# Robot loading and training station

**Who needs it**
- Technical colleges and company training workshops. Their robot cells stop at every reload, and trainees may not open them.
- They want a wheeled station with a six-axis arm and two tray carriers that change places: a person loads one tray while the arm works on the other.

**Arm**
- Handles 7 kg, gripper included, with its centre of mass within 50 mm of the flange. Flange to ISO 9409-1-31.5-4-M5.
- Repeats within 0.1 mm.
- Reaches all of the tray before it, tool pointing down.
- Trainees take forearm and wrist off and refit them without re-pinning a connector. The whole arm lifts out for repair.
- Restarts without re-zeroing after three months unplugged.

**Trays (existing)**
- 400 x 750 mm and 380 x 480 mm, up to 20 kg loaded, up to 100 mm tall with parts.
- Each has two 20 mm pins, 6 mm long and 364 mm apart, one relieved.
- Change places within 3 s. Loading height 650 to 1,050 mm.

**Safety**
- Carriers push with 150 N at most; finger gaps to ISO 13854.
- A barrier between loader and arm, at least 1.3 m high, takes 300 N at its top.

**Site**
- Passes a 1.2 m door and fits a lift 2.1 m deep. Under 400 kg.
- Indoors, on uneven floors; 230 V, 16 A socket; air at 6 bar.

**Business**
- 60 a year, built to order. Build cost under €25,000.
- We are a machine builder with a sheet-metal and machine shop. No tool may need more than one year's output to pay for itself, and two fitters do all assembly.

# The design

**Decisions**

1. **Trays that trade places in a 1.2 m doorway.** A turntable with both trays back to back sweeps a circle of at least 1,008 mm, with its axis 337 mm from the large tray's outer edge. That passes the door, but puts this tray 504 - 337 = 167 mm further from the arm than one that stops at the cabinet's near edge. So the carriers run straight, one through the other, with a 415 mm stroke. The cabinet is 1,020 mm wide.
   - The small tray rides low, on pads 774 mm above the floor. The large one rides on a portal, on pads at 952 mm.
   - The portal's underside is at 919 mm, so 145 mm is free over the lower pads. A 100 mm load passes with 45 mm to spare.

2. **Air instead of servo axes for the carriers.** Only the two end positions matter, and two more servo axes would eat into the €25,000.
   - A 32 mm cylinder at 1.6 bar pushes with 0.16 x 804 = 129 N, under the 150 N limit. At 1.8 bar it would push with 145 N, and a drift of 0.07 bar would break the limit. At 6 bar it would push with 483 N, so the regulator is sealed.
   - A spring-applied rod lock of 600 N holds each carrier without air or power. Carriers move only while two start buttons are held.

3. **An arm that trainees may open.** A bought arm comes closed, so we build the links round bought motors and reducers. Strain wave reducers suit the repeatability and leave room for cables.
   - The J4 input bearing slides in the elbow front and comes off with the forearm. Bonded, it would have to be drawn out and bonded again each time. The belt always pulls from the same side, which allows a loose outer ring, and the reducer's tail bearing holds the shaft lengthwise.
   - Lengths are 450 mm from shoulder to elbow, then 470 mm along and 100 mm across to the wrist: 450 + √(470² + 100²) = 931 mm.
   - The shoulder axis stands at 910 mm, between the wrist's heights over the two trays (859 and 1,037 mm with a bare flange).
   - The large tray's far corners lie 1,004 mm from the first axis. An arm for them would be about 9% longer and ask about 185 N m at the shoulder, where this drive is rated at 178. I keep the smaller arm; its shortfall is still to be cured.

4. **What each axis needs and gets.** Load is 7 kg, 50 mm beyond the flange. Link weights are estimates until the castings are weighed.
   - J1: no weight to lift. An estimated 14 kg m² reaches 300°/s in 0.22 s at the 330 N m peak.
   - J2: 7 x 9.81 x 1.066 = 73 N m, plus about 97 for the links, makes 170; rated 178.
   - J3: 7 x 9.81 x 0.616 = 42 N m, plus about 24, makes 66; rated 78.
   - J4 and J5: 7 x 9.81 x 0.135 = 9.3 N m; rated 18 and 19.
   - J6: 7 x 9.81 x 0.05 = 3.4 N m; rated 9.
   - Motors are 750 W at J1 and J2, 400 W at J3 and 100 W at J4 to J6. Crossed roller bearings carry the joints; J2, J3 and J5 have a ball bearing on the opposite side.

5. **Cables through the joints.** Outside cables would catch on trays. The harness runs through hollow reducers at J1 and J4 and through hollow trunnions at J2, J3 and J5. The 100 mm elbow offset lifts the J4 axis over the J3 motor, which would otherwise lie across the cable's way. Runs unplug in a rack in the base, and those for the forearm again under the elbow cover.

6. **Stops that give way cheaply.** At J2 a 16 mm pin runs in a groove 70 mm from the axis. Peak torque presses it with 400 / 0.07 = 5.7 kN. The acetal buffer, 12 x 10 mm, yields at 120 x 110 MPa = 13 kN, so only a crash crushes it. J3 has the same kind of stop. At J1 a lug drags a steel block against such a buffer.

7. **Cast links, printed covers.** Five links are sand cast in aluminium A356-T6: patterns are cheap, and milling them hollow from solid isn't. The lower arm is a closed box with 6 mm walls. At its slimmest, 83 mm deep, the 400 N m peak gives under 10 MPa, so stiffness governs. Eight covers come in six shapes. At roughly €8,000 a mould, tooling would add 48,000 / 60 = €800 to each station in the first year, so they are printed in PA12.

8. **One frame under arm and trays.** Arm and carriers must keep their places when the station is rolled. Both therefore stand on one welded frame of steel tube, 40 x 3 mm in the cabinet and 60 x 3 mm under the arm, and the 18 mm arm plate and the rail beds are milled in one clamping. Four M10 screws on a 170 mm square hold the arm. A hard swing loads them with the shoulder's 400 N m and, by estimate, 500 N of side thrust 390 mm higher, 595 N m in all. Over a corner, one screw takes 595 / 0.24 = 2.5 kN.

9. **Steady beside a narrow pedestal.** The feet under the pedestal stand only 85 mm off centre. Three floor brackets widen the stance: 333 x 9.81 x 0.33 = 1,078 N m holds the station down. The same swing, with its thrust 910 mm above the floor, asks 400 + 455 = 855 N m. That leaves a fifth, and the thrust is an estimate, so each bracket has an anchor hole beside its jack screw.

10. **The barrier.** Two 35 x 2 mm posts carry a mesh frame up to 1,450 mm. With all 300 N at the top of one post, it sees 300 x 0.772 = 232 N m, about 84 MPa. Its 8 mm foot plate is bent more, by 1.6 kN x 62.5 mm: 144 MPa, or about 160 with twist. S235 yields at 235. The mesh starts 150 mm above the upper pads, so loads pass under it. That gap is still open to a loader's arm. Safe zone limits keep the robot on its own side, and the site's light curtain or fence switch, without which automatic mode won't run, guards the other sides.

**How the pieces are made**
- Panels: 1.5 mm DC01, laser cut, folded and rolled. Corners curved two ways are pressed in single-stage tools and butt welded in.
- Frame, carriers, guard: sawn tube and laser-cut plate, welded. The locating pads' 20 H7 holes are bored after welding, which holds the 364 mm pitch.
- Wrist head and elbow front: milled from 6061-T6. Trunnions: turned from C45. Tool flange: turned from stainless steel.
- Cable combs and connector racks: printed in PA12.

**Bought**
- Motors with brakes and absolute encoders, the encoders' backup cell, reducers, belts, bearings, controller, safety relays, rails, cylinders with rod locks, valves, casters, feet.

**Cables and hoses**
- Two 16 mm cables join the controller, low in the cabinet, to the arm's base.
- Grommets seal each way through the deck; sheets close the 230 V compartment.
- One hose runs to each rod lock and two to each cylinder.

**Assembly**
1. Weld, mill and coat the frame; set it on trestles.
2. Fit controls, rails, cylinders and carriers.
3. Fit walls, guard, band and hood, then the pedestal panels.
4. Build the arm on the bench from the base out; zero and run it.
5. Lower it whole onto two pins; bolt and plug it through the pedestal's hatch.
6. Fit casters, feet and floor brackets.

**Check against the brief**
- 7 kg: not shown. J2 has only 8 N m in hand on estimated weights, so weigh the links; above 178 - 73 = 105 N m they must get lighter, or J2 a stronger reducer.
- Flange: met, four M5 on 31.5 mm, with 20 H7 recess and 5 H7 pin hole. Repeatability: to be tested.
- Reach: missed on the large tray. With a bare flange the wrist gets about 920 mm out at that height; the far edge needs 932 and the far corners 1,004. The small tray's corners, at 927 mm, are reached only with the arm straight.
- Forearm off without re-pinning: met. Under the elbow cover its runs unplug, rack and J4 motor come out, and twelve screws free the forearm with its input bearing. Once refitted, J4 to J6 are zeroed again with the gauge. Arm out whole: met, by two plugs, four screws and a 224 x 284 mm window under the well covers.
- Three months unplugged: met by the AA cell on the backup board; 2,600 mAh / (6 x 0.06 mA) is ten months.
- Trays, pins and 100 mm loads: met, with carriers of 786 x 425 and 504 x 390 mm, holes 7 mm deep and 145 mm under the portal. 20 kg amid one 25 x 2 mm cross bar gives 28 MPa. Loading heights: met, 774 and 952 mm within 650 to 1,050.
- Change in 3 s: 415 / 300 = 1.4 s plus cushioning; to be tested at 1.6 bar.
- Push: 129 N at the set pressure, and 150 only at 1.87 bar; thrust and the impact of a loaded carrier are to be tested. Gaps: 25 mm at the bay's edge and 27 at the guard posts; the rest goes to the risk assessment.
- Barrier: missed. Height and strength are there, 1,450 mm and 300 N, but it is still open under the mesh.
- Door and lift: met, 1,020 mm wide of 1,200 and 1,884 mm long of 2,100, over the stop button.
- Under 400 kg: 333 kg by the model's volumes; to be weighed. Three of the six casters could carry 360 kg only if they shared it evenly. On an uneven floor one may get more than its 120 kg, so work out each one's load and size them for it.
- Uneven floors: met, by levelling feet and jack screws, for dips up to 11 mm; for deeper ones, still to be asked of the buyer, the jack screws must be longer. While it rolls, with these screws wound up, the floor brackets clear the floor by 20 mm and stay on over lower sills, where at 5 mm they would have to come off; for a higher sill they must.
- Supply: met, 2,000 W or about 9 A of 16, and 6 bar.
- Cost: not costed. Air cylinders, sand castings, printed covers and single-stage press tools serve it; price the parts before release. Tools paid off within 60 stations: not shown for the seven corner press tools and the castings' patterns. Two fitters: hours per station to be worked out.
- Weak spots still open: a crash costs a buffer, and the joint must be taken apart to renew it, which the buyer has yet to accept; near the cabinet, only zone limits stop J2 short of its range, so work out a closer hard stop.

**To do next**

The model that follows has none of these yet; all of them hold up its release.
1. Move the pedestal at least 100 mm nearer the trays: √(832² + 375²) = 913 mm to the far corners. A gripper lifts the wrist, so work out how much more it asks. It also brings the wrist beside the guard, 27 mm past the tray's far edge, where the fork needs 45: set the guard nearer the loader.
2. Keep the arm's drives off until switches find all three brackets anchored in the floor. Work out what feels an anchor, and how three leads get from the soles into the closed compartment.
3. Lengthen the carriers' stroke, so that a shutter can close the way under the mesh whenever the arm runs: the large tray's carrier is 425 mm long and moves only 415, which leaves no room for one between its two places. A light curtain there would see a hand too late, as it gets 1.6 m/s x 0.35 s = 560 mm further before the arm stands; one before the loader would stop the arm at every reload. Time the change at 1.6 bar, with the longer stroke and the shutter's opening and closing.

design.py (build123d, millimetres) builds the pieces and their assembly, and ends with product, the parts list, where each made piece names the folder of its shop programs. Its other words: bodies: what moves as one, the first standing still; joins: how the copies of a body hold; joints: a tree, each at 0 in the pose drawn; stops: copies that meet at the end of a range; couples: gears, screws, belts and cables; cables: drawn only; order: each copy with the way it comes from, and how far; show: about six seconds of the product at work; carries: the load of its use; yearly: how many are made in a year; spec: the ratings, loads, sizes and flows of such a product; drives: what moves each axis; tools: tool points with their payload; unit: two parts of one bought reducer or screw. Part 1 of 6:

FILE: design.py
"""Loading and training workstation: a six-axis arm on a pedestal, and a cabinet in which two tray carriers change places."""

import math
from collections import defaultdict, namedtuple
from functools import cache

from build123d import *


# ---------------------------------------------------------------- station; x = y = 0 on the arm's first axis
SKIN, SKIN_BEND, SEAM, ROOT_GAP = 1.5, 2, 0.5, 0.1  # sheet of all panels; inside bend radius; gap between panels, and in a butt weld
EDGE_R, SEAM_L = 0.3, 100  # round on the cut edges of panels that a hand meets; the short edges that are butt welded to the pressed corners stay square
HEM_Z, RIM_Z = 110, 790
NOSE_X, NOSE_LEAN, KNUCKLE_R = 246, 8, 140
RIM_HALF, RIM_CHAMFER, RIM_DROP = 510, 40, 80
BAND_DEPTH, LEG_DEPTH, BAND_KNUCKLE_R, SOFFIT_SLOPE = 180, 199, 100, 20  # depths count from the hood's outer face
WALL_HALF, WALL_R, WALL_FROM, WALL_SEAM, WALL_END, WALL_FOOT = 420, 70, 470, 1415, 1510, 113
RIM_END, RIM_R = 1622, 220
END_X, END_Y = RIM_END - RIM_R, RIM_HALF - RIM_R  # centres of the far corners
BAY_FROM, BAY_TO, BAY_HALF, BAY_R = 485, 1412, 457, 35
BAY_WIRE, FINGER_GAP = 6, 25  # the wire that rounds the bay's edge from below; ISO 13854 gap at moving carriers
NOTCH_HALF, NOTCH_TOP = 175, 330  # way through the nose for beams and cables

PED_HALF, PED_CHAMFER, PED_TOP, PED_FOOT = 229, 38, 788, 110.5
PED_BACK_X, PED_BACK_LEAN, PED_FRONT_X, PED_FRONT_LEAN = -235, 3.5, 228, 10
PED_TOP_R, PED_FOOT_R, PED_SEAM_Z, BRIDGE_Z, BRIDGE_FROM = 98, 68, 295, 536, 180
INSERT_Z, INSERT_HALF, INSERT_FROM, INSERT_TO, WELL_D = 775, 151, -143, 143, 260
ARM_WAY = (112, 142)  # half sides of the window under the two well covers, through which the whole arm is lifted

TUBE, TUBE_WALL, BEAM, BAR, BAR_WALL = 40, 3, 60, 25, 2  # frame, pedestal and carrier tubes
FRAME_Z, FOOT_PLATE_T, DECK_Z, DECK_T, SHELF_T = 120, 8, 670, 6, 5
FRAME_HALF, FRAME_TOP, CASTER_Z = WALL_HALF - SKIN, DECK_Z - DECK_T, FRAME_Z - FOOT_PLATE_T
FRAME_NOSE, FRAME_FROM, FRAME_TO, DECK_FROM, DECK_TO = 290, 450, 1440, 380, 1512
TONGUE_TO, TONGUE_HALF = 1600, 30  # the deck runs on under each cylinder's rear foot
FLOOR_T, END_FLOOR_Z, FLOOR_LAP, ENTRY = 1, 126, 7, (-46, 82, 166, 224)  # sheets that close the 230 V compartment, and the bulkhead's window in y and z, which passes the arm's plugs
BEAM_FROM, BEAM_Y, COLUMN_X = -150, 130, 110
MOUNT_Z, ARM_PLATE_T, ARM_PLATE_X, ARM_PLATE_Y = 520, 18, 170, 165
STAY_T, STAY_W, NOSE_STAY_W, STAY_LEG = 5, 30, 60, 38
HATCH_L, HATCH_W, HATCH_LAP, TAB_T = 400, 220, 16, 3  # service hatches on the far side and in the end wall, and tabs under the walls
CASTERS = [(x, s * y) for x, y in ((-94, 100), (403, 100), (1398, 332)) for s in (-1, 1)]  # swivel axes
FEET = [(x, s * y) for x, y in ((0, 85), (1492, 332)) for s in (-1, 1)]  # each pad stands 6 outside the circle that its wheel sweeps
BRACKETS = [(-224, 0), (257, -355), (257, 355)]  # tips of the floor brackets
WHEEL_D, WHEEL_TRAIL, FOOT_D, FOOT_H = 75, 22, 56, 150
SOLE_L, SOLE_W, SOLE_T, STRUT_T = 100, 52, 10, 5
SOLE_Z, JACK_AT, ANCHOR_AT, JACK_L = 20, (13, -13), (13, 13), 50  # a sole rolls clear of the floor; its jack screw is run down after levelling, and an M10 floor anchor pulls against it

POST, POST_X, POST_PLATE_T, POST_BOLT, GUARD_TOP = 35, 973.5, 8, (65, 33), 1450  # each post stands on a plate on the deck
POST_Y, POST_FOOT = WALL_HALF + POST / 2, DECK_Z + POST_PLATE_T
GUARD_TUBE, GUARD_H, GUARD_HALF, MESH_PITCH, MESH_WIRE = 30, 348, 412, 50, 3
STROKE = 415  # stops the upper carrier a finger's room short of the bay's edge
UPPER_L, UPPER_X, UPPER_HALF, UPPER_Z = 425, 934, 393, 944
LOWER_L, LOWER_X, LOWER_HALF, LOWER_Z = 390, BAY_FROM + FINGER_GAP, 252, 766  # its near end, behind the hood's edge
BED_W, BED_T, BED_EDGE = 32, 8, 2  # bars under the rails, milled with their guide edges after welding
RAIL_FROM, RAIL_L, RAIL_W, RAIL_PITCH, LOWER_RAIL_Y, UPPER_RAIL_Y, RAIL_Z = 460, 940, 20, 60, 178, 330, DECK_Z + BED_T  # size 20 profile rail
BLOCK_Z = RAIL_Z + 30
LOWER_BLOCK, UPPER_BLOCK, UPPER_RIB_Y, PAD, PAD_T, SHOE_T = 100, 156, 140, 50, 8, 8
LOCATING_Y, LOCATING_D, LOCATING_DEPTH, LOCATING_CUT = 182, 20, 7, 16  # 20 H7, bored after welding, for a tray's round pin and its diamond pin; the upper pair lies behind the guard
LOCK_L = 48  # spring-applied rod lock before each cylinder's front cap
CYLINDER_Z, CYLINDER_Y, CYLINDER_L, ROD_OUT, ROD_THREAD, LUG_T = DECK_Z + 32, 268, LOCK_L + STROKE + 94, 26, 22, 8  # ISO 15552, bore 32
COUPLING_L, COUPLING_DEPTH = 36, 12
ROD_SEAT = COUPLING_L - COUPLING_DEPTH + ROD_THREAD + ROD_OUT
CYLINDERS = {"lower carrier": (LOWER_X + STROKE + ROD_SEAT, 0), "upper carrier": (UPPER_X + ROD_SEAT, CYLINDER_Y)}

# ---------------------------------------------------------------- arm
BASE_TO_J2, J2_TO_J3, ELBOW_OFFSET, J3_TO_WRIST, WRIST_TO_FLANGE = 390, 450, 100, 470, 85
POSE = dict(J1=-5.5, J2=23, J3=-2, J4=83, J5=6)  # from lower arm upright and forearm level
RANGES = dict(J1=(-170, 170), J2=(-110, 110), J3=(-90, 75), J4=(-200, 200), J5=(-125, 125), J6=(-360, 360))
# Hard stops, one degree past the ranges of J1 to J3
# At J2 and J3 a hardened pin in the fork runs in a groove, with an acetal buffer at each end that yields at 110 MPa and is renewed after a crash.
#   J2: peak torque gives 5.7 kN, and the buffer yields at 13 kN; 166 J at full speed with 7 kg crush it 11 mm (9 degrees) and end at 18 kN, 290 MPa in the pin.
#   J3: 3.2 kN and 7 kN; 62 J crush it 8 mm (8 degrees) and end at 9.3 kN, 330 MPa in the pin.
# At J1 a lug under the turret meets the nose of a steel block, and drags it along a groove in the base, against one of two such buffers.
J1_STOP_R, J1_LUG_W, SKIRT_GROOVE = 89, 10, 22
J1_GROOVE_W, J1_GROOVE_DEPTH, J1_GROOVE_ANGLE, J1_BUFFER_W, J1_BUFFER_PLAY = 18, 10, 35, 12, 0.2  # the angle counts from the block to a buffer's dowel
STOP_BLOCK_R, STOP_BLOCK_L, STOP_BLOCK_T, STOP_NOSE_ROOT, STOP_NOSE_TIP, STOP_NOSE_H = 88, 38, 15, 16, 10, 28  # the turret over its nose keeps the block in the groove
STOP_ANGLE, OVERRUN = 270, 1
# radius; the pin's diameter and length; the groove's depth; the buffer's section and length; radius, angle and diameter of the two holes that take one pin when the joint stands at 0
Stop = namedtuple("Stop", "radius pin length depth wide thick crush zero gauge")
J2_STOP, J3_STOP = Stop(70, 16, 28, 10, 12, 10, 40, (78, 90), 5), Stop(55, 12, 24, 9, 8, 8, 32, (61, 60), 4)
PIN_OVER, PIN_HOLE_UNDER = 0.01, 0.02  # the stop pins are m6, and their holes are reamed P7
GAUGE_D = 3  # J1, J4, J5 and J6 are set to 0 by a two-pin gauge in reamed holes on both sides of the joint
LEAD_IN, DRAFT = 0.5, 1  # chamfer at every seat; casting draft in degrees
SLIP, FLOAT, BOND = 0.04, 0.16, 0.06  # play on the diameter: of a pilot or journal; of a trunnion's pilot, which its bearing centres; of a bearing's outer ring, for retaining compound

BASE_H, BASE_R, BASE_WALL, BASE_TOP, BASE_REAR, BASE_FRONT, BASE_HALF = 215, 100, 7, 17, -112, 126, 70  # base
BASE_FOOT, BASE_FOOT_T, BASE_BOLTS, PORT_HALF, PORT_FROM, PORT_TO, CONNECTOR_T = 200, 16, 170, 49, 30, 165, 4
J1_MOTOR_X, J1_MOTOR_Z, J1_PLATE_T = 70, 160, 6
BASE_TURN = -90  # the base's plugs and backup cell face the pedestal's hatch

TURRET_R, TURRET_FOOT, SADDLE_Z, TURRET_FLOOR = 108, -173, -97, -134
RAMP_X, RAMP_FALL = 32, 23  # the saddle falls away in front, so that the lower arm clears it until its buffer is crushed
INDEX_HALF, INDEX_H = 8, 3  # boss with the J2 zero mark, on top of the far cheek
CHEEK_R, CHEEK_IN, CHEEK_OUT, EGG_R, EGG_Z, SHOULDER_HALF, SHOULDER_FLAT_R, COVER_WALL = 88, 71, 88, 54, -84, 130, 52, 3
BARREL_R, BARREL_HALF, J2_MOTOR_Y, J2_RING_Y, ARM_WALL = 86, 69, 52, -37, 6
FORK_HALF, FORK_ROOT, FORK_WEB, ARM_COVER_Y, ARM_COVER_Z = 53, 363, 67, 86, 376
# height, back, front, half width, corner radius
ARM_ROWS = [(40, -68, 70, 66, 12), (70, -54, 68, 66, 16), (100, -34, 64, 63, 20), (140, -26, 59, 60, 22), (190, -30, 53, 64, 22), (260, -43, 42, 78, 22), (340, -59, 29, 94, 24), (365, -63, 29, 99, 24),
            (385, -67, 38, 103, 24), (400, -70, 53, 106, 24), (425, -73, 69, 109, 25), (450, -74, 74, 110, 25), (480, -68, 68, 110, 25), (505, -50, 50, 108, 24), (517, -31, 31, 103, 19), (522, -17, 17, 97, 12), (524, -6, 6, 92, 5)]

ELBOW_HALF, ELBOW_R, ELBOW_WALL, ELBOW_TOP, ELBOW_BELLY, ELBOW_FRONT, J4_FACE, ELBOW_EAR = 51, 70, 5, 158, 40, 146, 160, 9
CREST_X, CREST_R, CREST_COVER, CREST_FROM, CREST_TO, CREST_OPEN = 44, 118, 7, 98, 186, 31  # the round back and its cover; angles from +x
J3_MOTOR_Y, J3_RING_Y, J4_MOTOR_X, J4_MOTOR_Z, SMALL_PLATE_T = 36, -27, 121, 69, 4  # the J4 motor hangs 3.6 over the cast floor

FOREARM_ROOT = J4_FACE + 2 - J3_TO_WRIST
# along, bottom, top, half width, corner radius
FOREARM_ROWS = [(FOREARM_ROOT, -56, 56, 56, 52), (-290, -55, 55, 58, 44), (-260, -51, 51, 64, 30), (-225, -48, 48, 70, 22), (-190, -47, 47, 72, 20), (-100, -46, 46, 72, 20), (0, -45, 45, 72, 20),
                (16, -42, 42, 72, 20), (32, -32, 32, 70, 18), (42, -16, 16, 65, 11), (45, -5, 5, 60, 4)]
FOREARM_WALL, WRIST_SLOT, WRIST_ROOT, WRIST_WEB, CHEEK_COVER_Y, CHEEK_COVER_X = 5, 39, -76, 46, 52, -292
J5_MOTOR_X, TOOL_PORT_X, TOOL_PORT_Z = -175, -140, 50
HEAD_HALF, HEAD_R, HEAD_SLOT, HEAD_NECK, HEAD_FRONT, HEAD_NOSE, HEAD_CHAMFER, J5_FACE, J6_FACE, J6_MOTOR_X = 37.5, 33, 22, 30, 66, 35, 10, 30, 75, 44
CAP_REAR, CAP_HALF, CAP_WALL = -56, 30, 2.5
CAP_NOTCH = 10  # the cap's lips over the head's ears end so far behind the axis, before they thin to a feather edge

# Bought drive parts: catalogue flanges and bolt circles, with the small motor's shaft ordered short
Motor = namedtuple("Motor", "watts square circle screw pilot shaft reach flange stator brake_d brake encoder_d encoder grams")
BIG = Motor(750, 80, 90, 6, 70, 19, 35, 8, 68, 72, 35, 60, 25, 2900)
MIDDLE = Motor(400, 60, 70, 5, 50, 14, 30, 7, 58, 54, 32, 46, 24, 1500)
SMALL = Motor(100, 40, 45, 3, 30, 8, 21, 5, 50, 37, 24, 34, 16, 560)
Gear = namedtuple("Gear", "size hub hub_circle pilot pilot_z flange flange_circle flange_z top screw spline")  # z from the hub's face
GEAR_32 = Gear(32, 110, 100, 118, 8, 142, 132, 22, 44, 5, 82)
GEAR_25 = Gear(25, 85, 77, 92, 8, 110, 102, 19, 37, 4, 63)
GEAR_17 = Gear(17, 60, 54, 66, 8, 80, 74, 16, 30, 3, 43)
LEAD_SIDE = 12.5  # the 750 W motor has a flying lead, whose outlet points back and lies so far off the middle
HUB_SINK = 3  # depth of the recess that centres a reducer's hub
Bearing = namedtuple("Bearing", "name bore outside width grams")
J2_BEARING, J3_BEARING, J5_BEARING = Bearing("6822", 110, 140, 16, 500), Bearing("6817", 85, 110, 13, 270), Bearing("6808", 40, 52, 7, 33)
J1_BEARING, J4_BEARING = Bearing("6910", 50, 72, 12, 130), Bearing("6806", 30, 42, 7, 25)  # between pulley and cam
# Each belt-driven shaft runs in two bearings, one on each side of its cam, so that the belt's pull doesn't reach the wave generator.
# Those within the reducers are bought with them; each with its z in the reducer
UNIT_BEARINGS = {"J1 tail": (Bearing("6809", 45, 58, 7, 40), 31), "J4 tail": (Bearing("6705", 25, 32, 4, 7), 20), "J5 tail": (Bearing("688", 8, 16, 5, 4), 8), "J5 neck": (Bearing("698", 8, 19, 6, 7), 20)}
GREASE_CAP_D, J6_CAP_D, GREASE_CAP_T = 14, 12, 4  # caps close the holes through which the motors' end screws are driven
LINK_W, LINK_T, LINK_TAIL, LINK_PLUG, RACK_T = 24, 10, 12, 14, 2  # in-line connectors of the harness: section, and lengths behind and before the face of the wall that holds them
Seal = namedtuple("Seal", "shaft outside width")
J2_SEAL, J3_SEAL = Seal(115, 140, 12), Seal(90, 110, 8)
COMB_W, COMB_EAR = 10, 4  # of the combs that grip the cables
Pulley = namedtuple("Pulley", "teeth pitch width flange")  # only the motors' pulleys have flanges, so that a belt slides onto the other
J1_DRIVER, J1_DRIVEN = Pulley(32, 5, 15, 2), Pulley(40, 5, 15, 0)
WRIST_PULLEY, J4_DRIVEN, J5_DRIVEN = Pulley(24, 3, 6, 2), Pulley(36, 3, 6, 0), Pulley(24, 3, 6, 0)

PITCH = {2.5: 0.45, 3: 0.5, 4: 0.7, 5: 0.8, 6: 1, 8: 1.25, 10: 1.5, 12: 1.75}
FINE_PITCH = {10: 1}
CLEAR = {2.5: 2.9, 3: 3.4, 4: 4.5, 5: 5.5, 6: 6.6, 8: 9, 10: 11}
RIVET_NUT = {4: (6, 10), 5: (7, 11)}  # thread: hole and length
HEAD = {2.5: 4.5, 3: 5.5, 4: 7, 5: 8.5, 6: 10, 8: 13, 10: 16}  # ISO 4762

# ---------------------------------------------------------------- sketches and features
X, Y, Z = Vector(1, 0, 0), Vector(0, 1, 0), Vector(0, 0, 1)
UNIT, HERE = {"X": X, "Y": Y, "Z": Z}, Location()


def sin(degrees):
    return math.sin(math.radians(degrees))


def cos(degrees):
    return math.cos(math.radians(degrees))


def tan(degrees):
    return math.tan(math.radians(degrees))


def polar(radius, angle, centre=(0, 0)):
    return centre[0] + radius * cos(angle), centre[1] + radius * sin(angle)


def circle_of(diameter, count, start=None):
    """Points of a bolt circle; the first lies half a step from the u axis."""
    return [polar(diameter / 2, (180 / count if start is None else start) + k * 360 / count) for k in range(count)]


def grid(u, v, centre=(0, 0)):
    """The four points at plus and minus u and v."""
    return [(centre[0] + i * u, centre[1] + k * v) for i in (-1, 1) for k in (-1, 1)]


Corner = namedtuple("Corner", "start end centre outward angle radius")


def corner(before, at, after, radius):
    """The arc that rounds a corner."""
    before, at, after = Vector(before), Vector(at), Vector(after)
    back, ahead = (before - at).normalized(), (after - at).normalized()
    angle, inward = 180 - back.get_angle(ahead), (back + ahead).normalized()
    reach = radius * tan(angle / 2)
    return Corner(at + back * reach, at + ahead * reach, at + inward * (radius / cos(angle / 2)), -inward, angle, radius)


def outline(*points):
    """A closed sketch through (u, v) or (u, v, corner radius)."""
    spans, edges = [], []
    for k, point in enumerate(points):
        at = Vector(point[:2])
        spans.append(corner(points[k - 1][:2], at, points[(k + 1) % len(points)][:2], point[2]) if point[2:] and point[2] else Corner(at, at, at, at, 0, 0))
    for this, following in zip(spans, spans[1:] + spans[:1]):
        if this.radius:
            edges.append(Edge.make_three_point_arc(this.start, this.centre + this.outward * this.radius, this.end))
        if (following.start - this.end).length > 1e-5:
            edges.append(Edge.make_line(this.end, following.start))
    face = Face(Wire(edges))
    return face if face.normal_at().Z > 0 else -face


def rect(u0, u1, v0, v1, radius=0):
    return outline((u0, v0, radius), (u1, v0, radius), (u1, v1, radius), (u0, v1, radius))


def square(side, radius=0):
    return rect(-side / 2, side / 2, -side / 2, side / 2, radius)


def disc(diameter, centre=(0, 0)):
    return Face(Wire.make_circle(diameter / 2, Plane((*centre, 0))))


def hexagon(flats):
    return outline(*circle_of(flats / cos(30), 6, 0))


def oval(first, r0, second, r1):
    """Two circles and the tangents between them."""
    way = Vector(second) - Vector(first)
    ahead, spread = math.degrees(math.atan2(way.Y, way.X)), math.degrees(math.acos((r0 - r1) / way.length))
    a, b = ([polar(r, ahead + turn, at) for turn in turns] for at, r, turns in ((first, r0, (spread, 180, -spread)), (second, r1, (-spread, 0, spread))))
    return Face(Wire([Edge.make_three_point_arc(*a), Edge.make_line(a[2], b[0]), Edge.make_three_point_arc(*b), Edge.make_line(b[2], a[0])]))


def sector(centre, radius, start, end):
    arc = [polar(radius, a, centre) for a in (start, (start + end) / 2, end)]
    return Face(Wire([Edge.make_line(centre, arc[0]), Edge.make_three_point_arc(*arc), Edge.make_line(arc[2], centre)]))


def stop_ends(span):
    """Where the stop pin stands in the moving link when it meets a buffer."""
    return STOP_ANGLE + span[0] - OVERRUN, STOP_ANGLE + span[1] + OVERRUN


def buffer_angle(stop):
    """From the pin that touches a buffer to the dowel in its tail."""
    return math.degrees((stop.crush + stop.pin) / stop.radius)


def groove_ends(stop, span):
    low, high = stop_ends(span)
    return low - buffer_angle(stop), high + buffer_angle(stop)


def buffer_dowels(stop, span):
    return [polar(stop.radius, end) for end in groove_ends(stop, span)]


def stop_groove(stop, span):
    width = stop.pin + 2
    return sector((0, 0), stop.radius + width / 2, *groove_ends(stop, span)) - disc(2 * stop.radius - width) + [disc(width, at) for at in buffer_dowels(stop, span)]


def stop_buffer(stop):
    """Its tail fills the groove's end; its shank is narrower, and so has room to swell."""
    shank = sector((0, 0), stop.radius + stop.wide / 2, 0, buffer_angle(stop)) - disc(2 * stop.radius - stop.wide)
    return shank + disc(stop.pin + 1.8, polar(stop.radius, buffer_angle(stop))) - disc(stop.pin, (stop.radius, 0))


J1_DOWELS = [polar(J1_STOP_R, 180 + s * J1_GROOVE_ANGLE) for s in (-1, 1)]


def j1_groove():
    with BuildSketch() as groove:
        SlotArc(Edge.make_three_point_arc(J1_DOWELS[0], (-J1_STOP_R, 0), J1_DOWELS[1]), J1_GROOVE_W)
    return groove.sketch


def j1_buffer():
    """Its flat end faces the stop block."""
    shank = sector((0, 0), J1_STOP_R + J1_BUFFER_W / 2, 0, J1_GROOVE_ANGLE) - disc(2 * J1_STOP_R - J1_BUFFER_W)
    return shank + disc(J1_GROOVE_W - J1_BUFFER_PLAY, polar(J1_STOP_R, J1_GROOVE_ANGLE)) - rect(0, BASE_R, -1, STOP_BLOCK_L / 2 + J1_BUFFER_PLAY)


def stop_block():
    """Its nose tapers, so that the lug bears low on it; v = 0 on top of the base."""
    half = [(STOP_BLOCK_L / 2, -J1_GROOVE_DEPTH, 1), (STOP_BLOCK_L / 2, 0, 0), (STOP_NOSE_ROOT / 2, 0, 1.5), (STOP_NOSE_TIP / 2, STOP_NOSE_H, 3)]
    return outline(*half, *((-u, v, radius) for u, v, radius in half[::-1]))


def bent(path, thickness=SKIN):
    """Section of a bent sheet: one face follows (u, v) or (u, v, inside radius), and the metal lies to its right."""
    points = [Vector(p[:2]) for p in path]
    ways = [(b - a).normalized() for a, b in zip(points, points[1:])]
    near, far = [], []
    for at, given, before, after in zip(points, path, ways[:1] + ways, ways + ways[-1:]):
        right = (before + after).normalized().cross(Z)
        other, inside, to_right = at + right * (thickness / right.dot(before.cross(Z))), given[2] if given[2:] else 0, before.cross(after).Z < 0
        near.append((at.X, at.Y, inside and inside + thickness * to_right))
        far.append((other.X, other.Y, inside and inside + thickness * (not to_right)))
    return outline(*near, *far[::-1])


def level(axis, at):
    """The sketch plane across an axis: u, v are y, z across X; x, z across Y; x, y across Z."""
    return {"X": Plane.YZ.offset(at), "Y": Plane.XZ.offset(-at), "Z": Plane.XY.offset(at)}[axis].location


def turned_by(frame, way):
    return (frame * Pos(way)).position - frame.position


def pad(axis, sketch, start, end, mode=Mode.ADD, frame=HERE):
    """Extrudes a sketch along an axis from one level to another."""
    extrude([frame * level(axis, start) * face for face in sketch.faces()], amount=abs(end - start), dir=turned_by(frame, UNIT[axis] * (end - start)), mode=mode)


def pocket(axis, sketch, start, end, frame=HERE):
    pad(axis, sketch, start, end, Mode.SUBTRACT, frame)


def keep(axis, sketch, start, end):
    pad(axis, sketch, start, end, Mode.INTERSECT)


def blend(axis, sections, mode=Mode.ADD, ruled=True):
    """Lofts through (level, sketch) pairs."""
    add(Solid.make_loft([(level(axis, at) * sketch.faces()[0]).outer_wire() for at, sketch in sections], ruled), mode=mode)


def lathe(*profile, mode=Mode.ADD, frame=HERE):
    """Revolves (radius, z) about z."""
    revolve(frame * Plane.XZ.location * outline(*profile), Axis(frame.position, turned_by(frame, Z)), mode=mode)


def sleeve(outside, inside, start, end, mode=Mode.ADD):
    lathe((inside / 2, start), (outside / 2, start), (outside / 2, end), (inside / 2, end), mode=mode)


def facing(at, way):
    """A frame at a point, with z along a direction."""
    way = Vector(way).normalized()
    return Plane(at, x_dir=X if abs(way.X) < 1e-6 else Y if abs(way.Y) < 1e-6 else None, z_dir=way).location


def seat(axis, diameter, mouth, floor, centre=(0, 0)):
    """A machined bore with its lead-in."""
    r, depth = diameter / 2, abs(floor - mouth)
    lathe((0, 0), (r + LEAD_IN, 0), (r, LEAD_IN), (r, depth), (0, depth), mode=Mode.SUBTRACT, frame=facing((level(axis, mouth) * Pos(*centre)).position, UNIT[axis] * (floor - mouth)))


Bore = namedtuple("Bore", "at along d depth kind")  # kind: plain, drill (never laser cut), flat (counterbore), ream (through), pin (reamed blind), tap or fine (through), or blind (tapped)


def row(axis, at, sign, points):
    """Places on a level, each with the direction in which a drill or screw goes in."""
    return [((level(axis, at) * Pos(*p)).position, UNIT[axis] * sign) for p in points]


def bores(places, diameter, depth, kind="plain"):
    return [Bore(at, along, diameter, depth, kind) for at, along in places]


def drill(holes):
    """Cuts the holes; a blind thread has three pitches of core hole and the drill's point under it."""
    tools = []
    for at, along, d, depth, kind in holes:
        profile = [(0, -0.01), (d / 2, -0.01), (d / 2, depth), (0, depth)]
        if kind == "blind":
            r, full = (d - PITCH[d]) / 2, depth + 3 * PITCH[d]
            profile[3:] = [(r, depth), (r, full), (0, full + r / tan(59))]
        elif kind == "pin":
            r = d / 2 - 0.04
            profile[2:] = [(d / 2, depth + 1), (r, depth + 1), (r, depth + 2), (0, depth + 2 + r / tan(59))]
        tools.append(facing(at, along) * Solid.revolve(Plane.XZ.location * outline(*profile), 360, Axis.Z))
    for kind in {hole.kind for hole in holes}:
        add([tool for tool, hole in zip(tools, holes) if hole.kind == kind], mode=Mode.SUBTRACT)


HOLES = defaultdict(list)  # by piece; the drilling programs read them here


# ---------------------------------------------------------------- hood, band and walls
def nose(depth, z):
    """The point at height z that lies so deep behind the nose's face."""
    return NOSE_X + depth / cos(NOSE_LEAN) + (z - HEM_Z) * tan(NOSE_LEAN), z


def setback(angle):
    """From the sharp corner to where a bend of the skin begins."""
    return (SKIN_BEND + SKIN) * tan(angle / 2)


def path_corners(path):
    return [corner(a[:2], b[:2], c[:2], b[2] + SKIN) for a, b, c in zip(path, path[1:], path[2:])]


def wrap(path, half, edge):
    """A strip rolled along a path in x and z, with the edge section folded down along both sides of each straight."""
    pad("Y", bent(path), -half, half)
    ends = [Vector(path[0]), *(p for c in path_corners(path) for p in (c.start, c.end)), Vector(path[-1])]
    for a, b in zip(ends[::2], ends[1::2]):
        run = Pos(a.X, 0, a.Y) * Rot(0, -math.degrees(math.atan2(b.Y - a.Y, b.X - a.X)), 0)
        for side in (edge, edge.mirror(Plane.YZ)):
            pad("X", side, 0, (b - a).length, frame=run)


def edges_rounded(sheet, arcs=False):
    """A panel with its long straight cut edges, and those that run on from them, rounded on both faces; its long arcs too, where they lie free."""
    with BuildPart() as panel:
        add(sheet)
        normals = defaultdict(list)
        for face in panel.faces():
            for edge in face.edges() if arcs else face.edges().filter_by(GeomType.LINE):
                normals[edge].append(face.normal_at(edge @ 0.5))
        fillet([edge for edge, pair in normals.items() if edge.length > SEAM_L and pair[0].dot(pair[-1]) < cos(60)], EDGE_R)
    return panel.part


def run_out(path, length):
    """The same path, longer at both ends."""
    first, last = (Vector(a[:2]) + (Vector(a[:2]) - Vector(b[:2])).normalized() * length for a, b in (path[:2], path[:-3:-1]))
    return [(first.X, first.Y), *path[1:-1], (last.X, last.Y)]


def patch(path, angle):
    """A pressed corner: a bent section (radius, z) swept about z, evenly to both sides of x, and trimmed along and across z."""
    box = bent(path).bounding_box()
    with BuildPart() as piece:
        revolve(Rot(0, 0, -angle / 2) * Plane.XZ.location * (bent(run_out(path, 5)) & rect(box.min.X, box.max.X, box.min.Y, box.max.Y)), Axis.Z, angle)
    return piece.part


def patch_places(turn, half, outward=1):
    """The two places of a pressed corner at a turn of a path in x and z."""
    return [Plane((turn.centre.X, s * half, turn.centre.Y), x_dir=(outward * turn.outward.X, 0, outward * turn.outward.Y), z_dir=(0, s, 0)).location for s in (-1, 1)]


LIP, SOFFIT_LIP = setback(45), setback(90 - SOFFIT_SLOPE)
HOOD_HALF = RIM_HALF - RIM_CHAMFER - LIP
HOOD_PATH = [nose(0, HEM_Z - 15), (*nose(0, RIM_Z), KNUCKLE_R - SKIN), (END_X, RIM_Z)]
HOOD_TURN = path_corners(HOOD_PATH)[0]
SOFFIT_RUN = RIM_HALF - WALL_HALF - 1
SOFFIT_FALL = SOFFIT_RUN * tan(SOFFIT_SLOPE)
BAND_FROM = RIM_DROP + SEAM
BAND_TOP, BAND_FOOT = RIM_Z - BAND_FROM, RIM_Z - BAND_DEPTH
BAND_TURN = corner(nose(LEG_DEPTH, HEM_Z), nose(LEG_DEPTH, BAND_FOOT), (END_X, BAND_FOOT), BAND_KNUCKLE_R)


def rim_edge(outer):
    """The rim's chamfer and drop, ending at this distance out; z = 0 on top."""
    return [(outer - RIM_CHAMFER - LIP, 0), (outer - RIM_CHAMFER, 0, SKIN_BEND), (outer, -RIM_CHAMFER, SKIN_BEND), (outer, -RIM_DROP)]


def band_edge(outer, top):
    """The band's face and soffit; z = 0 at the face's lower edge."""
    return [(outer, top), (outer, 0, SKIN_BEND), (outer - SOFFIT_RUN, -SOFFIT_FALL)]


# section and angle of each pressed corner
PATCHES = {"Hood knuckle": ([(KNUCKLE_R - RIM_DROP, LIP + RIM_CHAMFER), (KNUCKLE_R - RIM_CHAMFER, LIP + RIM_CHAMFER, SKIN_BEND), (KNUCKLE_R, LIP, SKIN_BEND), (KNUCKLE_R, 0)], HOOD_TURN.angle),
           "Band knuckle": ([(BAND_KNUCKLE_R - SOFFIT_FALL, -SOFFIT_RUN), (BAND_KNUCKLE_R, 0, SKIN_BEND), (BAND_KNUCKLE_R + SOFFIT_LIP, 0)], BAND_TURN.angle),
           "Hood corner": (rim_edge(RIM_R), 90), "Band corner": (band_edge(RIM_R, BAND_TOP - BAND_FOOT), 90)}


def hood_sheet():
    with BuildPart() as hood:
        wrap(HOOD_PATH, HOOD_HALF, bent(rim_edge(RIM_HALF)))
        r = HOOD_HALF - END_Y
        pad("Z", outline((END_X, -HOOD_HALF), (END_X + r, -HOOD_HALF, r), (END_X + r, HOOD_HALF, r), (END_X, HOOD_HALF)), RIM_Z - SKIN, RIM_Z)
        pad("Y", Pos(0, RIM_Z) * bent(rim_edge(END_X + RIM_R)), -END_Y, END_Y)
        pocket("Z", rect(0, END_X, -600, 600), 0, HEM_Z)
        pocket("Z", rect(BAY_FROM, BAY_TO, -BAY_HALF, BAY_HALF, BAY_R), RIM_Z - 5, RIM_Z)
        pocket("Z", rect(-50, NOTCH_TOP - HEM_Z, -NOTCH_HALF, NOTCH_HALF, 20), -5, 1, frame=Pos(NOSE_X, 0, HEM_Z) * Rot(0, NOSE_LEAN - 90, 0))
    return hood.part


def make_hood():
    return edges_rounded(hood_sheet())


BAY_EDGE = ((BAY_TO - BAY_FROM + BAY_WIRE) / 2, BAY_HALF + BAY_WIRE / 2, BAY_R + BAY_WIRE / 2)  # half length, half width and radius of the wire's middle


def make_bay_edge():
    """One half of the wire; it is welded under the sheet and ground flush with it."""
    x, y, r = BAY_EDGE
    with BuildPart() as wire:
        with BuildLine() as path:
            FilletPolyline((0, -y), (x, -y), (x, y), (0, y), radius=r)
        sweep(level("X", 0) * disc(BAY_WIRE, (-y, 0)), path.line)
    return wire.part


def make_hood_knuckle():
    return patch(*PATCHES["Hood knuckle"])


def make_hood_corner():
    return edges_rounded(patch(*PATCHES["Hood corner"]), arcs=True)


def band_sheet():
    edge, depth = BAND_FOOT + SOFFIT_LIP, LEG_DEPTH - SOFFIT_LIP
    with BuildPart() as band:
        pad("Y", outline(nose(BAND_FROM, HEM_Z), (*nose(BAND_FROM, BAND_TOP), KNUCKLE_R - BAND_FROM), (END_X, BAND_TOP), (END_X, edge), (*nose(depth, edge), BAND_KNUCKLE_R + SOFFIT_LIP), nose(depth, HEM_Z)), RIM_HALF - SKIN, RIM_HALF)
        soffit = bent(band_edge(RIM_HALF, SOFFIT_LIP))
        pad("X", Pos(0, BAND_FOOT) * soffit, BAND_TURN.end.X, END_X)
        pad("X", soffit, -BAND_FOOT, 0, frame=Pos(BAND_TURN.start.X, 0, BAND_TURN.start.Y) * Rot(0, NOSE_LEAN - 90, 0))
        pocket("Z", rect(0, END_X, 0, 600), -200, HEM_Z)
    return band.part


def mirrored(shape):
    with BuildPart() as piece:
        add(shape)
        mirror(about=Plane.XZ, mode=Mode.REPLACE)
    return piece.part


def make_band_left():
    return edges_rounded(band_sheet())


def make_band_right():
    return mirrored(make_band_left())


def make_band_knuckle():
    return patch(*PATCHES["Band knuckle"])


def make_band_corner():
    reach = WALL_HALF + 1 - END_Y
    with BuildPart() as band:
        add(patch(*PATCHES["Band corner"]))
        pocket("Z", Rot(0, 0, 45) * square(2 * reach, WALL_R + 1), -SOFFIT_FALL - 5, 0)  # room for the wall's corner
    return edges_rounded(band.part, arcs=True)


BUTTONS, BUTTON_Z = [("Start button", -200), ("Stop button", -100), ("Reset button", 100), ("Start button", 200)], 685  # at the loading end
HOLES["Band end"] = bores(row("X", RIM_R, -1, [(y, BUTTON_Z - BAND_FOOT) for _, y in BUTTONS]), 22.4, SKIN)


def band_end_sheet():
    with BuildPart() as band:
        pad("Y", bent(band_edge(RIM_R, BAND_TOP - BAND_FOOT)), -END_Y, END_Y)
        drill(HOLES["Band end"])
    return band.part


def make_band_end():
    return edges_rounded(band_end_sheet())


TOP_RAIL_Z = FRAME_TOP - TUBE / 2
WALL_SCREWS = (WALL_FROM + 30, WALL_SEAM - 35, WALL_SEAM + 13)  # two for a side wall, the last for the end wall
# y, z and hole in the end wall, and its earth stud; x and z on the pedestal's far side
PANEL, WALL_STUD = {"Mains inlet": (170, 240, 20), "Air inlet": (310, 240, 14), "Main switch": (300, 480, 22), "Mode key": (220, 480, 22), "Network socket": (150, 480, 22), "Guard socket": (80, 480, 22)}, (140, 300)
MAINS_WIRES = {"Mains inlet": ((-2, 8), (6, 3)), "Main switch": ((-5, 8), (5, 8))}  # y and diameter of what leaves their terminals
TEACH_PANEL = {"Stop button": (146, 640), "Brake release": (150, 590), "Pendant socket": (220, 470)}
HOLES["Service side"] = bores(row("Y", SKIN, -1, TEACH_PANEL.values()), 22.4, SKIN)
HOLES["Side wall"] = bores(row("Y", SKIN, -1, [(x, TOP_RAIL_Z) for x in WALL_SCREWS[:2]]), CLEAR[5], SKIN)
HOLES["End wall"] = ([hole for y, z, d in PANEL.values() for hole in bores(row("X", WALL_END, -1, [(y, z)]), d + 0.4, SKIN)] + bores(row("X", WALL_END, -1, [WALL_STUD]), 5, SKIN)
                     + [hole for s in (-1, 1) for hole in bores(row("Y", s * WALL_HALF, -s, [(WALL_SCREWS[2], TOP_RAIL_Z)]), CLEAR[5], SKIN)])
HATCH_SCREWS = [(k * 170, s * (HATCH_W + HATCH_LAP) / 2) for k in (-1, 0, 1) for s in (-1, 1)]
# on their panels' outer faces: where the controller slides out, before the relays and valves, and before the arm's plugs and cell
CONTROLLER = (1196, -120)
END_HATCH = Plane((WALL_END, CONTROLLER[1], 270), x_dir=Y, z_dir=X).location
CABINET_HATCH, PEDESTAL_HATCH = Plane((1197, SKIN, 310), x_dir=X, z_dir=Y).location, Plane((-5, SKIN, 500), x_dir=Z, z_dir=Y).location


def hatch(margin=0):
    return rect(-HATCH_L / 2 - margin, HATCH_L / 2 + margin, -HATCH_W / 2 - margin, HATCH_W / 2 + margin, 10)


def with_hatch(shape, place):
    """The opening, and the holes for its clinch nuts."""
    with BuildPart() as panel:
        add(shape)
        pocket("Z", Sketch([hatch(), *(disc(5.4, at) for at in HATCH_SCREWS)]), -SKIN, 0, frame=place)
    return panel.part


def side_wall_sheet():
    with BuildPart() as wall:
        pad("Y", rect(WALL_FROM, WALL_SEAM - SEAM, WALL_FOOT, FRAME_TOP), 0, SKIN)
        drill(HOLES["Side wall"])
    return wall.part


def make_side_wall():
    return edges_rounded(side_wall_sheet())


def service_wall_sheet():
    return with_hatch(side_wall_sheet(), CABINET_HATCH)


def make_service_wall():
    return edges_rounded(service_wall_sheet())


def end_wall_sheet():
    end, r = WALL_END, WALL_R - SKIN
    with BuildPart() as wall:
        pad("Z", bent([(WALL_SEAM, WALL_HALF), (end, WALL_HALF, r), (end, -WALL_HALF, r), (WALL_SEAM, -WALL_HALF)]), WALL_FOOT, FRAME_TOP - 1)
        drill(HOLES["End wall"])
    return with_hatch(wall.part, END_HATCH)


def make_end_wall():
    return edges_rounded(end_wall_sheet())


# ---------------------------------------------------------------- pedestal panels
def ped_back(depth, z):
    return PED_BACK_X + depth / cos(PED_BACK_LEAN) + (z - HEM_Z) * tan(PED_BACK_LEAN), z


def ped_front(depth, z):
    return PED_FRONT_X - depth / cos(PED_FRONT_LEAN) - (z - BRIDGE_Z) * tan(PED_FRONT_LEAN), z


PED_FLAT = PED_HALF - PED_CHAMFER - LIP
PED_EDGE = [(PED_FLAT, 0), (PED_FLAT + LIP, 0, SKIN_BEND), (PED_HALF, -PED_CHAMFER)]
SHELL_PATH = [ped_back(0, PED_SEAM_Z + 0.5), (*ped_back(0, PED_TOP), PED_TOP_R - SKIN), (*ped_front(0, PED_TOP), PED_TOP_R - SKIN), ped_front(0, BRIDGE_Z - 5)]
SKIRT_PATH = [(NOSE_X + 15, PED_FOOT), (*ped_back(0, PED_FOOT), PED_FOOT_R - SKIN), ped_back(0, PED_SEAM_Z - 0.5)]
PED_TURNS = path_corners(SHELL_PATH) + path_corners(SKIRT_PATH)
for name, turn in zip(("Back corner", "Front corner", "Foot corner"), PED_TURNS):
    PATCHES[name] = ([(turn.radius - PED_CHAMFER, LIP + PED_CHAMFER), (turn.radius, LIP, SKIN_BEND), (turn.radius, 0)], turn.angle)
SKIRT_SCREWS = grid(150, ARM_PLATE_Y - 12, (30, 0))
HOLES["Pedestal skirt"] = bores(row("Z", PED_FOOT, 1, SKIRT_SCREWS), CLEAR[5], SKIN)


def pedestal_strip(mode, gap=0):
    """Back, top and front of the pedestal; a seam parts them where the front round begins."""
    with BuildPart() as shell:
        wrap(SHELL_PATH, PED_FLAT, bent(PED_EDGE))
        pocket("Z", rect(0, 400, -300, 300), BRIDGE_Z - 50, BRIDGE_Z + SEAM)
        # the opening's ends are square to the rolled corners
        ends = [(t.centre.X, t.centre.Y, math.degrees(math.acos((x - t.centre.X) / PED_TOP_R))) for t, x in zip(PED_TURNS, (INSERT_FROM, INSERT_TO))]
        pocket("Y", outline(*(polar(r, a, (x, z)) for (x, z, a), radii in zip(ends, ((80, 130), (130, 80))) for r in radii)), -INSERT_HALF, INSERT_HALF)
        pad("Z", rect(PED_TURNS[1].start.X - gap, 400, -300, 300), BRIDGE_Z, PED_TOP + 1, mode)
    return shell.part


def shell_sheet():
    return pedestal_strip(Mode.SUBTRACT, ROOT_GAP)


def make_pedestal_shell():
    return edges_rounded(shell_sheet())


def brow_sheet():
    return pedestal_strip(Mode.INTERSECT)


def make_pedestal_brow():
    return edges_rounded(brow_sheet())


def skirt_sheet():
    with BuildPart() as skirt:
        wrap(SKIRT_PATH, PED_FLAT, bent(PED_EDGE))
        pocket("Y", outline(nose(-0.5, 100), nose(50, 100), nose(50, 200), nose(-0.5, 200)), -300, 300)
        pocket("Z", rect(BEAM_FROM, 400, -BEAM_Y - 10, BEAM_Y + 10, 10), PED_FOOT, PED_FOOT + SKIN)  # room for the casters
        drill(HOLES["Pedestal skirt"])
    return skirt.part


def make_pedestal_skirt():
    return edges_rounded(skirt_sheet())


def make_pedestal_corner(name):
    return patch(*PATCHES[name])


def insert_sheet():
    """A shallow tray whose turned-up sides are welded into the shell's opening; the well covers lie in it."""
    with BuildPart() as tray:
        floor = INSERT_Z - SKIN
        pad("X", bent([(INSERT_HALF, PED_TOP), (INSERT_HALF, floor, SKIN_BEND), (-INSERT_HALF, floor, SKIN_BEND), (-INSERT_HALF, PED_TOP)]), INSERT_FROM + 1, INSERT_TO - 1)
        keep("Y", outline(*((*p[:2], PED_TOP_R if p[2:] else 0) for p in SHELL_PATH)), -PED_HALF, PED_HALF)
        half = INSERT_HALF - SKIN - SKIN_BEND
        pad("Z", rect(INSERT_FROM - 2, INSERT_TO + 2, -half, half), floor, INSERT_Z)
        pocket("Z", disc(WELL_D) + outline(*((i * ARM_WAY[0], k * ARM_WAY[1], 10) for i, k in ((-1, -1), (1, -1), (1, 1), (-1, 1)))), floor, INSERT_Z)
    return tray.part


def make_pedestal_insert():
    return edges_rounded(insert_sheet(), arcs=True)


def pedestal_side_sheet():
    inset = PED_CHAMFER + SKIN
    top, foot = PED_TOP - inset, PED_FOOT + inset
    with BuildPart() as side:
        pad("Y", outline((*ped_back(inset, foot), PED_FOOT_R - inset), (*ped_back(inset, top), PED_TOP_R - inset), (*ped_front(inset, top), PED_TOP_R - inset), ped_front(inset, BRIDGE_Z), nose(-0.5, BRIDGE_Z), nose(-0.5, foot)), 0, SKIN)
    return side.part


def make_pedestal_side():
    return edges_rounded(pedestal_side_sheet())


def service_side_sheet():
    with BuildPart() as side:
        add(with_hatch(pedestal_side_sheet(), PEDESTAL_HATCH))
        drill(HOLES["Service side"])
    return side.part


def make_service_side():
    return edges_rounded(service_side_sheet())


def make_bridge_top():
    with BuildPart() as top:
        pad("Z", rect(BRIDGE_FROM, nose(-0.8, BRIDGE_Z)[0], SKIN - PED_HALF, PED_HALF - SKIN), BRIDGE_Z - SKIN, BRIDGE_Z)
    return top.part


# Stays: welded inside the panels and screwed to the frame. Origin under the screw; the panel lies toward +x.
NOSE_STAYS, RIM_STAYS = [(BAY_FROM + 12, s * 90) for s in (-1, 1)], [(BAY_TO - 20, s * 370) for s in (-1, 1)]  # all four screws are driven down through the bay
SHELL_STAYS, SIDE_STAYS = [(-152, s * 80) for s in (-1, 1)], grid(150, 150)
BAND_STAY_Y, BAND_STAY_X, LEG_STAY_X = 404, 1380, 425
STAYS = {"Shell stay": (SHELL_STAYS[0][0] - ped_back(SKIN, MOUNT_Z)[0], PED_BACK_LEAN),
         "Side stay": (PED_HALF - SKIN - SIDE_STAYS[1][1], 0), "Band stay": (RIM_HALF - SKIN - BAND_STAY_Y, 0)}  # reach and lean
HOLES["Shell stay"] = bores(row("Z", 0, 1, [(0, 0)]), 5, STAY_T, "tap")
HOLES["Band stay"] = HOLES["Side stay"] = HOLES["Nose stay"] = HOLES["Rim stay"] = bores(row("Z", 0, 1, [(0, 0)]), CLEAR[5], STAY_T)


def make_stay(name):
    reach, lean = STAYS[name]
    with BuildPart() as stay:
        pad("Y", bent([(reach - STAY_LEG * tan(lean), STAY_LEG), (reach, 0, 5), (-12, 0)], STAY_T), -STAY_W / 2, STAY_W / 2)
        drill(HOLES[name])
    return stay.part


def make_nose_stay():
    top, foot = (NOSE_STAYS[0][0] - nose(SKIN, DECK_Z + z)[0] for z in (STAY_T, -STAY_LEG))
    with BuildPart() as stay:
        pad("Y", bent([(-12, STAY_T), (top, STAY_T, 5), (foot, -STAY_LEG)], STAY_T), -NOSE_STAY_W / 2, NOSE_STAY_W / 2)
        drill(HOLES["Nose stay"])
    return stay.part


def make_rim_stay():
    height = RIM_Z - SKIN - DECK_Z
    with BuildPart() as stay:
        pad("Y", bent([(36, height), (76, height, 5), (76, 0, 5), (-12, 0)], STAY_T), -STAY_W / 2, STAY_W / 2)
        drill(HOLES["Rim stay"])
    return stay.part


# ---------------------------------------------------------------- tubes: along x from 0; side, wall, length, mitred ends
RAIL_Y, FRAME_XS = FRAME_HALF - TUBE / 2, (FRAME_FROM + TUBE / 2, POST_X, FRAME_TO - TUBE / 2)
UPRIGHT_Z, LEG_Z = FRAME_Z + TUBE, BLOCK_Z + SHOE_T + BAR
RIB_L, LOWER_RIB_L, LEG_L = (UPPER_L - 3 * BAR) / 2, (LOWER_L - 3 * BAR) / 2, UPPER_Z - BAR - LEG_Z

TUBES = {"Bottom rail": (TUBE, TUBE_WALL, FRAME_TO - FRAME_NOSE, False), "Top rail": (TUBE, TUBE_WALL, FRAME_TO - FRAME_FROM, False), "Cross member": (TUBE, TUBE_WALL, 2 * (FRAME_HALF - TUBE), False),
         "Upright": (TUBE, TUBE_WALL, FRAME_TOP - TUBE - UPRIGHT_Z, False),
         "Pedestal beam": (BEAM, TUBE_WALL, FRAME_FROM - BEAM_FROM, False), "Pedestal column": (BEAM, TUBE_WALL, MOUNT_Z - ARM_PLATE_T - FRAME_Z - BEAM, False),
         "Guard post": (POST, BAR_WALL, GUARD_TOP - 2 - POST_FOOT, False), "Guard rail": (GUARD_TUBE, BAR_WALL, 2 * GUARD_HALF, False), "Guard stile": (GUARD_TUBE, BAR_WALL, GUARD_H - 2 * GUARD_TUBE, False),
         "Carrier side": (BAR, BAR_WALL, UPPER_L, True), "Carrier rib": (BAR, BAR_WALL, RIB_L, False), "Upper end bar": (BAR, BAR_WALL, 2 * UPPER_HALF, True),
         "Upper cross bar": (BAR, BAR_WALL, 2 * (UPPER_HALF - BAR), False), "Upper leg": (BAR, BAR_WALL, LEG_L, False), "Upper runner": (BAR, BAR_WALL, UPPER_L, False),
         "Lower side": (BAR, BAR_WALL, LOWER_L, True), "Lower rib": (BAR, BAR_WALL, LOWER_RIB_L, False),
         "Lower end bar": (BAR, BAR_WALL, 2 * LOWER_HALF, True), "Lower cross bar": (BAR, BAR_WALL, 2 * (LOWER_HALF - BAR), False), "Lower leg": (BAR, BAR_WALL, LOWER_Z - BAR - BLOCK_Z - SHOE_T, False)}
SHOE_SCREWS = [UPPER_L / 2 + i * UPPER_BLOCK + k * 25 for i in (-1, 1) for k in (-1, 1)]
POST_SCREWS = [(i * POST_BOLT[0], -POST_BOLT[1]) for i in (-1, 1)]  # from the middle of a post
HOLES["Top rail"] = (bores(row("Y", TUBE / 2, -1, [(x - FRAME_FROM, 0) for x in WALL_SCREWS]), RIVET_NUT[5][0], TUBE_WALL)
                     + bores(row("Z", TUBE / 2, -1, [(POST_X + u - FRAME_FROM, POST_Y + v - RAIL_Y) for u, v in POST_SCREWS]), 9, TUBE))  # room for the tips of the posts' screws
HOLES["Bottom rail"] = bores(row("Z", -TUBE / 2, 1, [(x - FRAME_NOSE, 0) for x in WALL_SCREWS]), RIVET_NUT[5][0], TUBE_WALL)
HOLES["Upper runner"] = bores(row("Z", -BAR / 2, 1, [(x, 0) for x in SHOE_SCREWS]), RIVET_NUT[4][0], BAR_WALL)


def make_tube(name):
    side, wall, length, mitred = TUBES[name]
    with BuildPart() as tube:
        pad("X", square(side, wall + 1), 0, length)
        pocket("X", square(side - 2 * wall, 1), 0, length)
        if mitred:
            keep("Z", outline((0, -side / 2), (length, -side / 2), (length - side, side / 2), (side, side / 2)), -side, side)
        drill(HOLES[name])
    return tube.part


# ---------------------------------------------------------------- flat plates: outline and thickness, standing on z = 0
CASTER_HOLES, BLOCK_HOLES, BRACKET_SCREWS = (30, 22.5), (20, 26.5), [(112, 0), (134, 0)]
RAIL_SCREWS = [20 + RAIL_PITCH * k for k in range(RAIL_L // RAIL_PITCH + 1)]  # from a rail's end
RAIL_YS = [s * y for y in (LOWER_RAIL_Y, UPPER_RAIL_Y) for s in (-1, 1)]
CYLINDER_SCREWS, CYLINDER_FOOT_T = [(x, s * 16) for x in (-24, CYLINDER_L + 24) for s in (-1, 1)], 5
CYLINDER_FOOT_Z = DECK_Z + CYLINDER_FOOT_T - CYLINDER_Z
VALVES, DUMP_VALVE, DIN_RAIL, AIR_UNIT = (1180, 335), (1290, 325), (1130, 200), (1370, 310)
EARTH_SCREWS, FLOOR_COMBS, FLOOR_COMB_SCREWS = [(1310, 200), (1370, WALL_STUD[0])], (230, 400), (-48, 84)
MOTOR_WAY, MOTOR_LID_SCREWS = (-60, 60, -122, 40), grid(68, 89, (0, -41))  # the J1 motor and belt come out under the arm
HOSE_Y = -29  # beside a cylinder's axis
# Sealed ways through the deck: two for each cylinder, one for its rod lock, two for the buttons. Their holes: y and diameter.
PORT_WAY_XS, LOCK_WAY_X, BUTTON_WAY_X, BUTTON_WAY_Y, WAY_WIDE, WAY_NARROW = (1025, 1490), 925, 1460, 150, (5, 6), (-7, 4)
DECK_WAYS = [(x, y + HOSE_Y - WAY_WIDE[0]) for _, y in CYLINDERS.values() for x in (LOCK_WAY_X, *PORT_WAY_XS)] + [(BUTTON_WAY_X, s * BUTTON_WAY_Y) for s in (-1, 1)]
VALVE_SCREWS, CONTROLLER_SCREWS = [(VALVES[0] + s * 46, VALVES[1]) for s in (-1, 1)], grid(198, 150, CONTROLLER)
DIN_SCREWS, AIR_SCREWS = [(DIN_RAIL[0] + s * 135, DIN_RAIL[1]) for s in (-1, 1)], [(AIR_UNIT[0], AIR_UNIT[1] + s * 35) for s in (-1, 1)]
DUMP_SCREWS = [(DUMP_VALVE[0], DUMP_VALVE[1] + s * 26) for s in (-1, 1)]
BASE_DOWELS, CASTER_PAD = [(66, -90), (-66, 90)], (FEET[2][0] - CASTERS[4][0], 40)
DOWEL_L, DOWEL_SUNK, COLLAR_D, COLLAR_T = 20, 12, 10, 2  # both pins lie in blind holes; the diamond pin's collar is shut in between plate and base
PLATE_DOWELS = [tuple(Vector(at).rotate(Axis.Z, BASE_TURN))[:2] for at in BASE_DOWELS]
STRUT_TOP = CASTER_Z - SOLE_Z  # a bracket's origin lies under its sole
STRUT_FROM, STRUT_TO, STRUT_END = 22, 84, 146
STRUT_LEAN = math.degrees(math.atan2(STRUT_TO - STRUT_FROM, STRUT_TOP - SOLE_T))
LUG_FOOT, SHOE_OUT = -11, UPPER_HALF - UPPER_RAIL_Y


def tapped(points, size, thickness):
    return bores(row("Z", thickness, -1, points), size, thickness, "tap")


def clear(points, size, thickness):
    return bores(row("Z", thickness, -1, points), CLEAR[size], thickness)


def lug(half, *rest):
    """A plate with a slot from below that drops over a coupling's stud at u = v = 0."""
    return outline((-half, LUG_FOOT), (-5.5, LUG_FOOT), (-5.5, 5.5, 5.5), (5.5, 5.5, 5.5), (5.5, LUG_FOOT), (half, LUG_FOOT), *rest)


def upper_lug():
    """Steps over its rail, and stays a finger's gap under and beside the lower carrier."""
    end, top, low = UPPER_HALF - CYLINDER_Y, LEG_Z - CYLINDER_Z, LOWER_Z - BAR - FINGER_GAP - CYLINDER_Z
    return lug(14, (36, 0, 8), (end, 0, 3), (end, top, 3), (45, top, 8), (20, low, 8), (-14, low, 3))


def foot_plate():
    wide, (a, b) = FRAME_HALF, (FRAME_NOSE + 10, FRAME_FROM - 2)
    return outline((BEAM_FROM - 10, -ARM_PLATE_Y, 10), (a, -ARM_PLATE_Y, 10), (a, -wide, 5), (b, -wide, 5), (b, wide, 5), (a, wide, 5), (a, ARM_PLATE_Y, 10), (BEAM_FROM - 10, ARM_PLATE_Y, 10))


def deck():
    tongues = [point for _, y in CYLINDERS.values() for point in ((DECK_TO, y - TONGUE_HALF, 10), (TONGUE_TO, y - TONGUE_HALF, 10), (TONGUE_TO, y + TONGUE_HALF, 10), (DECK_TO, y + TONGUE_HALF, 10))]
    plate = outline((DECK_FROM, -FRAME_HALF, 10), (DECK_TO, -FRAME_HALF, 10), *tongues, (DECK_TO, FRAME_HALF, 10), (DECK_FROM, FRAME_HALF, 10))
    return plate - [disc(30, at) for at in DECK_WAYS]


def shelf():
    """It laps the bottom rails, and is notched round the uprights."""
    start, inner, outer, a, b = POST_X - TUBE / 2, FRAME_HALF - TUBE - 3, FRAME_HALF - TUBE + FLOOR_LAP, POST_X + TUBE / 2 + 3, FRAME_TO - TUBE - 3
    side = [(start, inner, 5), (a, inner, 2.5), (a, outer, 2.5), (b, outer, 2.5), (b, inner, 2.5), (FRAME_TO, inner, 5)]
    return outline(*((x, -y, radius) for x, y, radius in side), *side[::-1])


def end_floor():
    """Fills the round end of the cabinet; the stems of two feet pass through it."""
    end, radius = WALL_END - SKIN, WALL_R - SKIN
    return outline((FRAME_TO, -FRAME_HALF), (end, -FRAME_HALF, radius), (end, FRAME_HALF, radius), (FRAME_TO, FRAME_HALF)) - [disc(14, at) for at in FEET[2:]]


def arm_plate():
    x, y = ARM_PLATE_X, ARM_PLATE_Y
    return outline((-x, -y, 10), (x, -y, 10), (x, y, 10), (55, y, 5), (55, 125, 10), (-55, 125, 10), (-55, y, 5), (-x, y, 10)) - rect(*MOTOR_WAY, 10)


def bracket_web():
    toe = STRUT_FROM + STRUT_T / cos(STRUT_LEAN)
    back = [(toe + (z - SOLE_T) * tan(STRUT_LEAN), z) for z in (SOLE_T + 22, STRUT_TOP - 14)]
    return outline((back[0][0] + 4, SOLE_T + STRUT_T), (SOLE_L - 6, SOLE_T + STRUT_T), (SOLE_L - 6, back[1][1]), back[1], back[0])
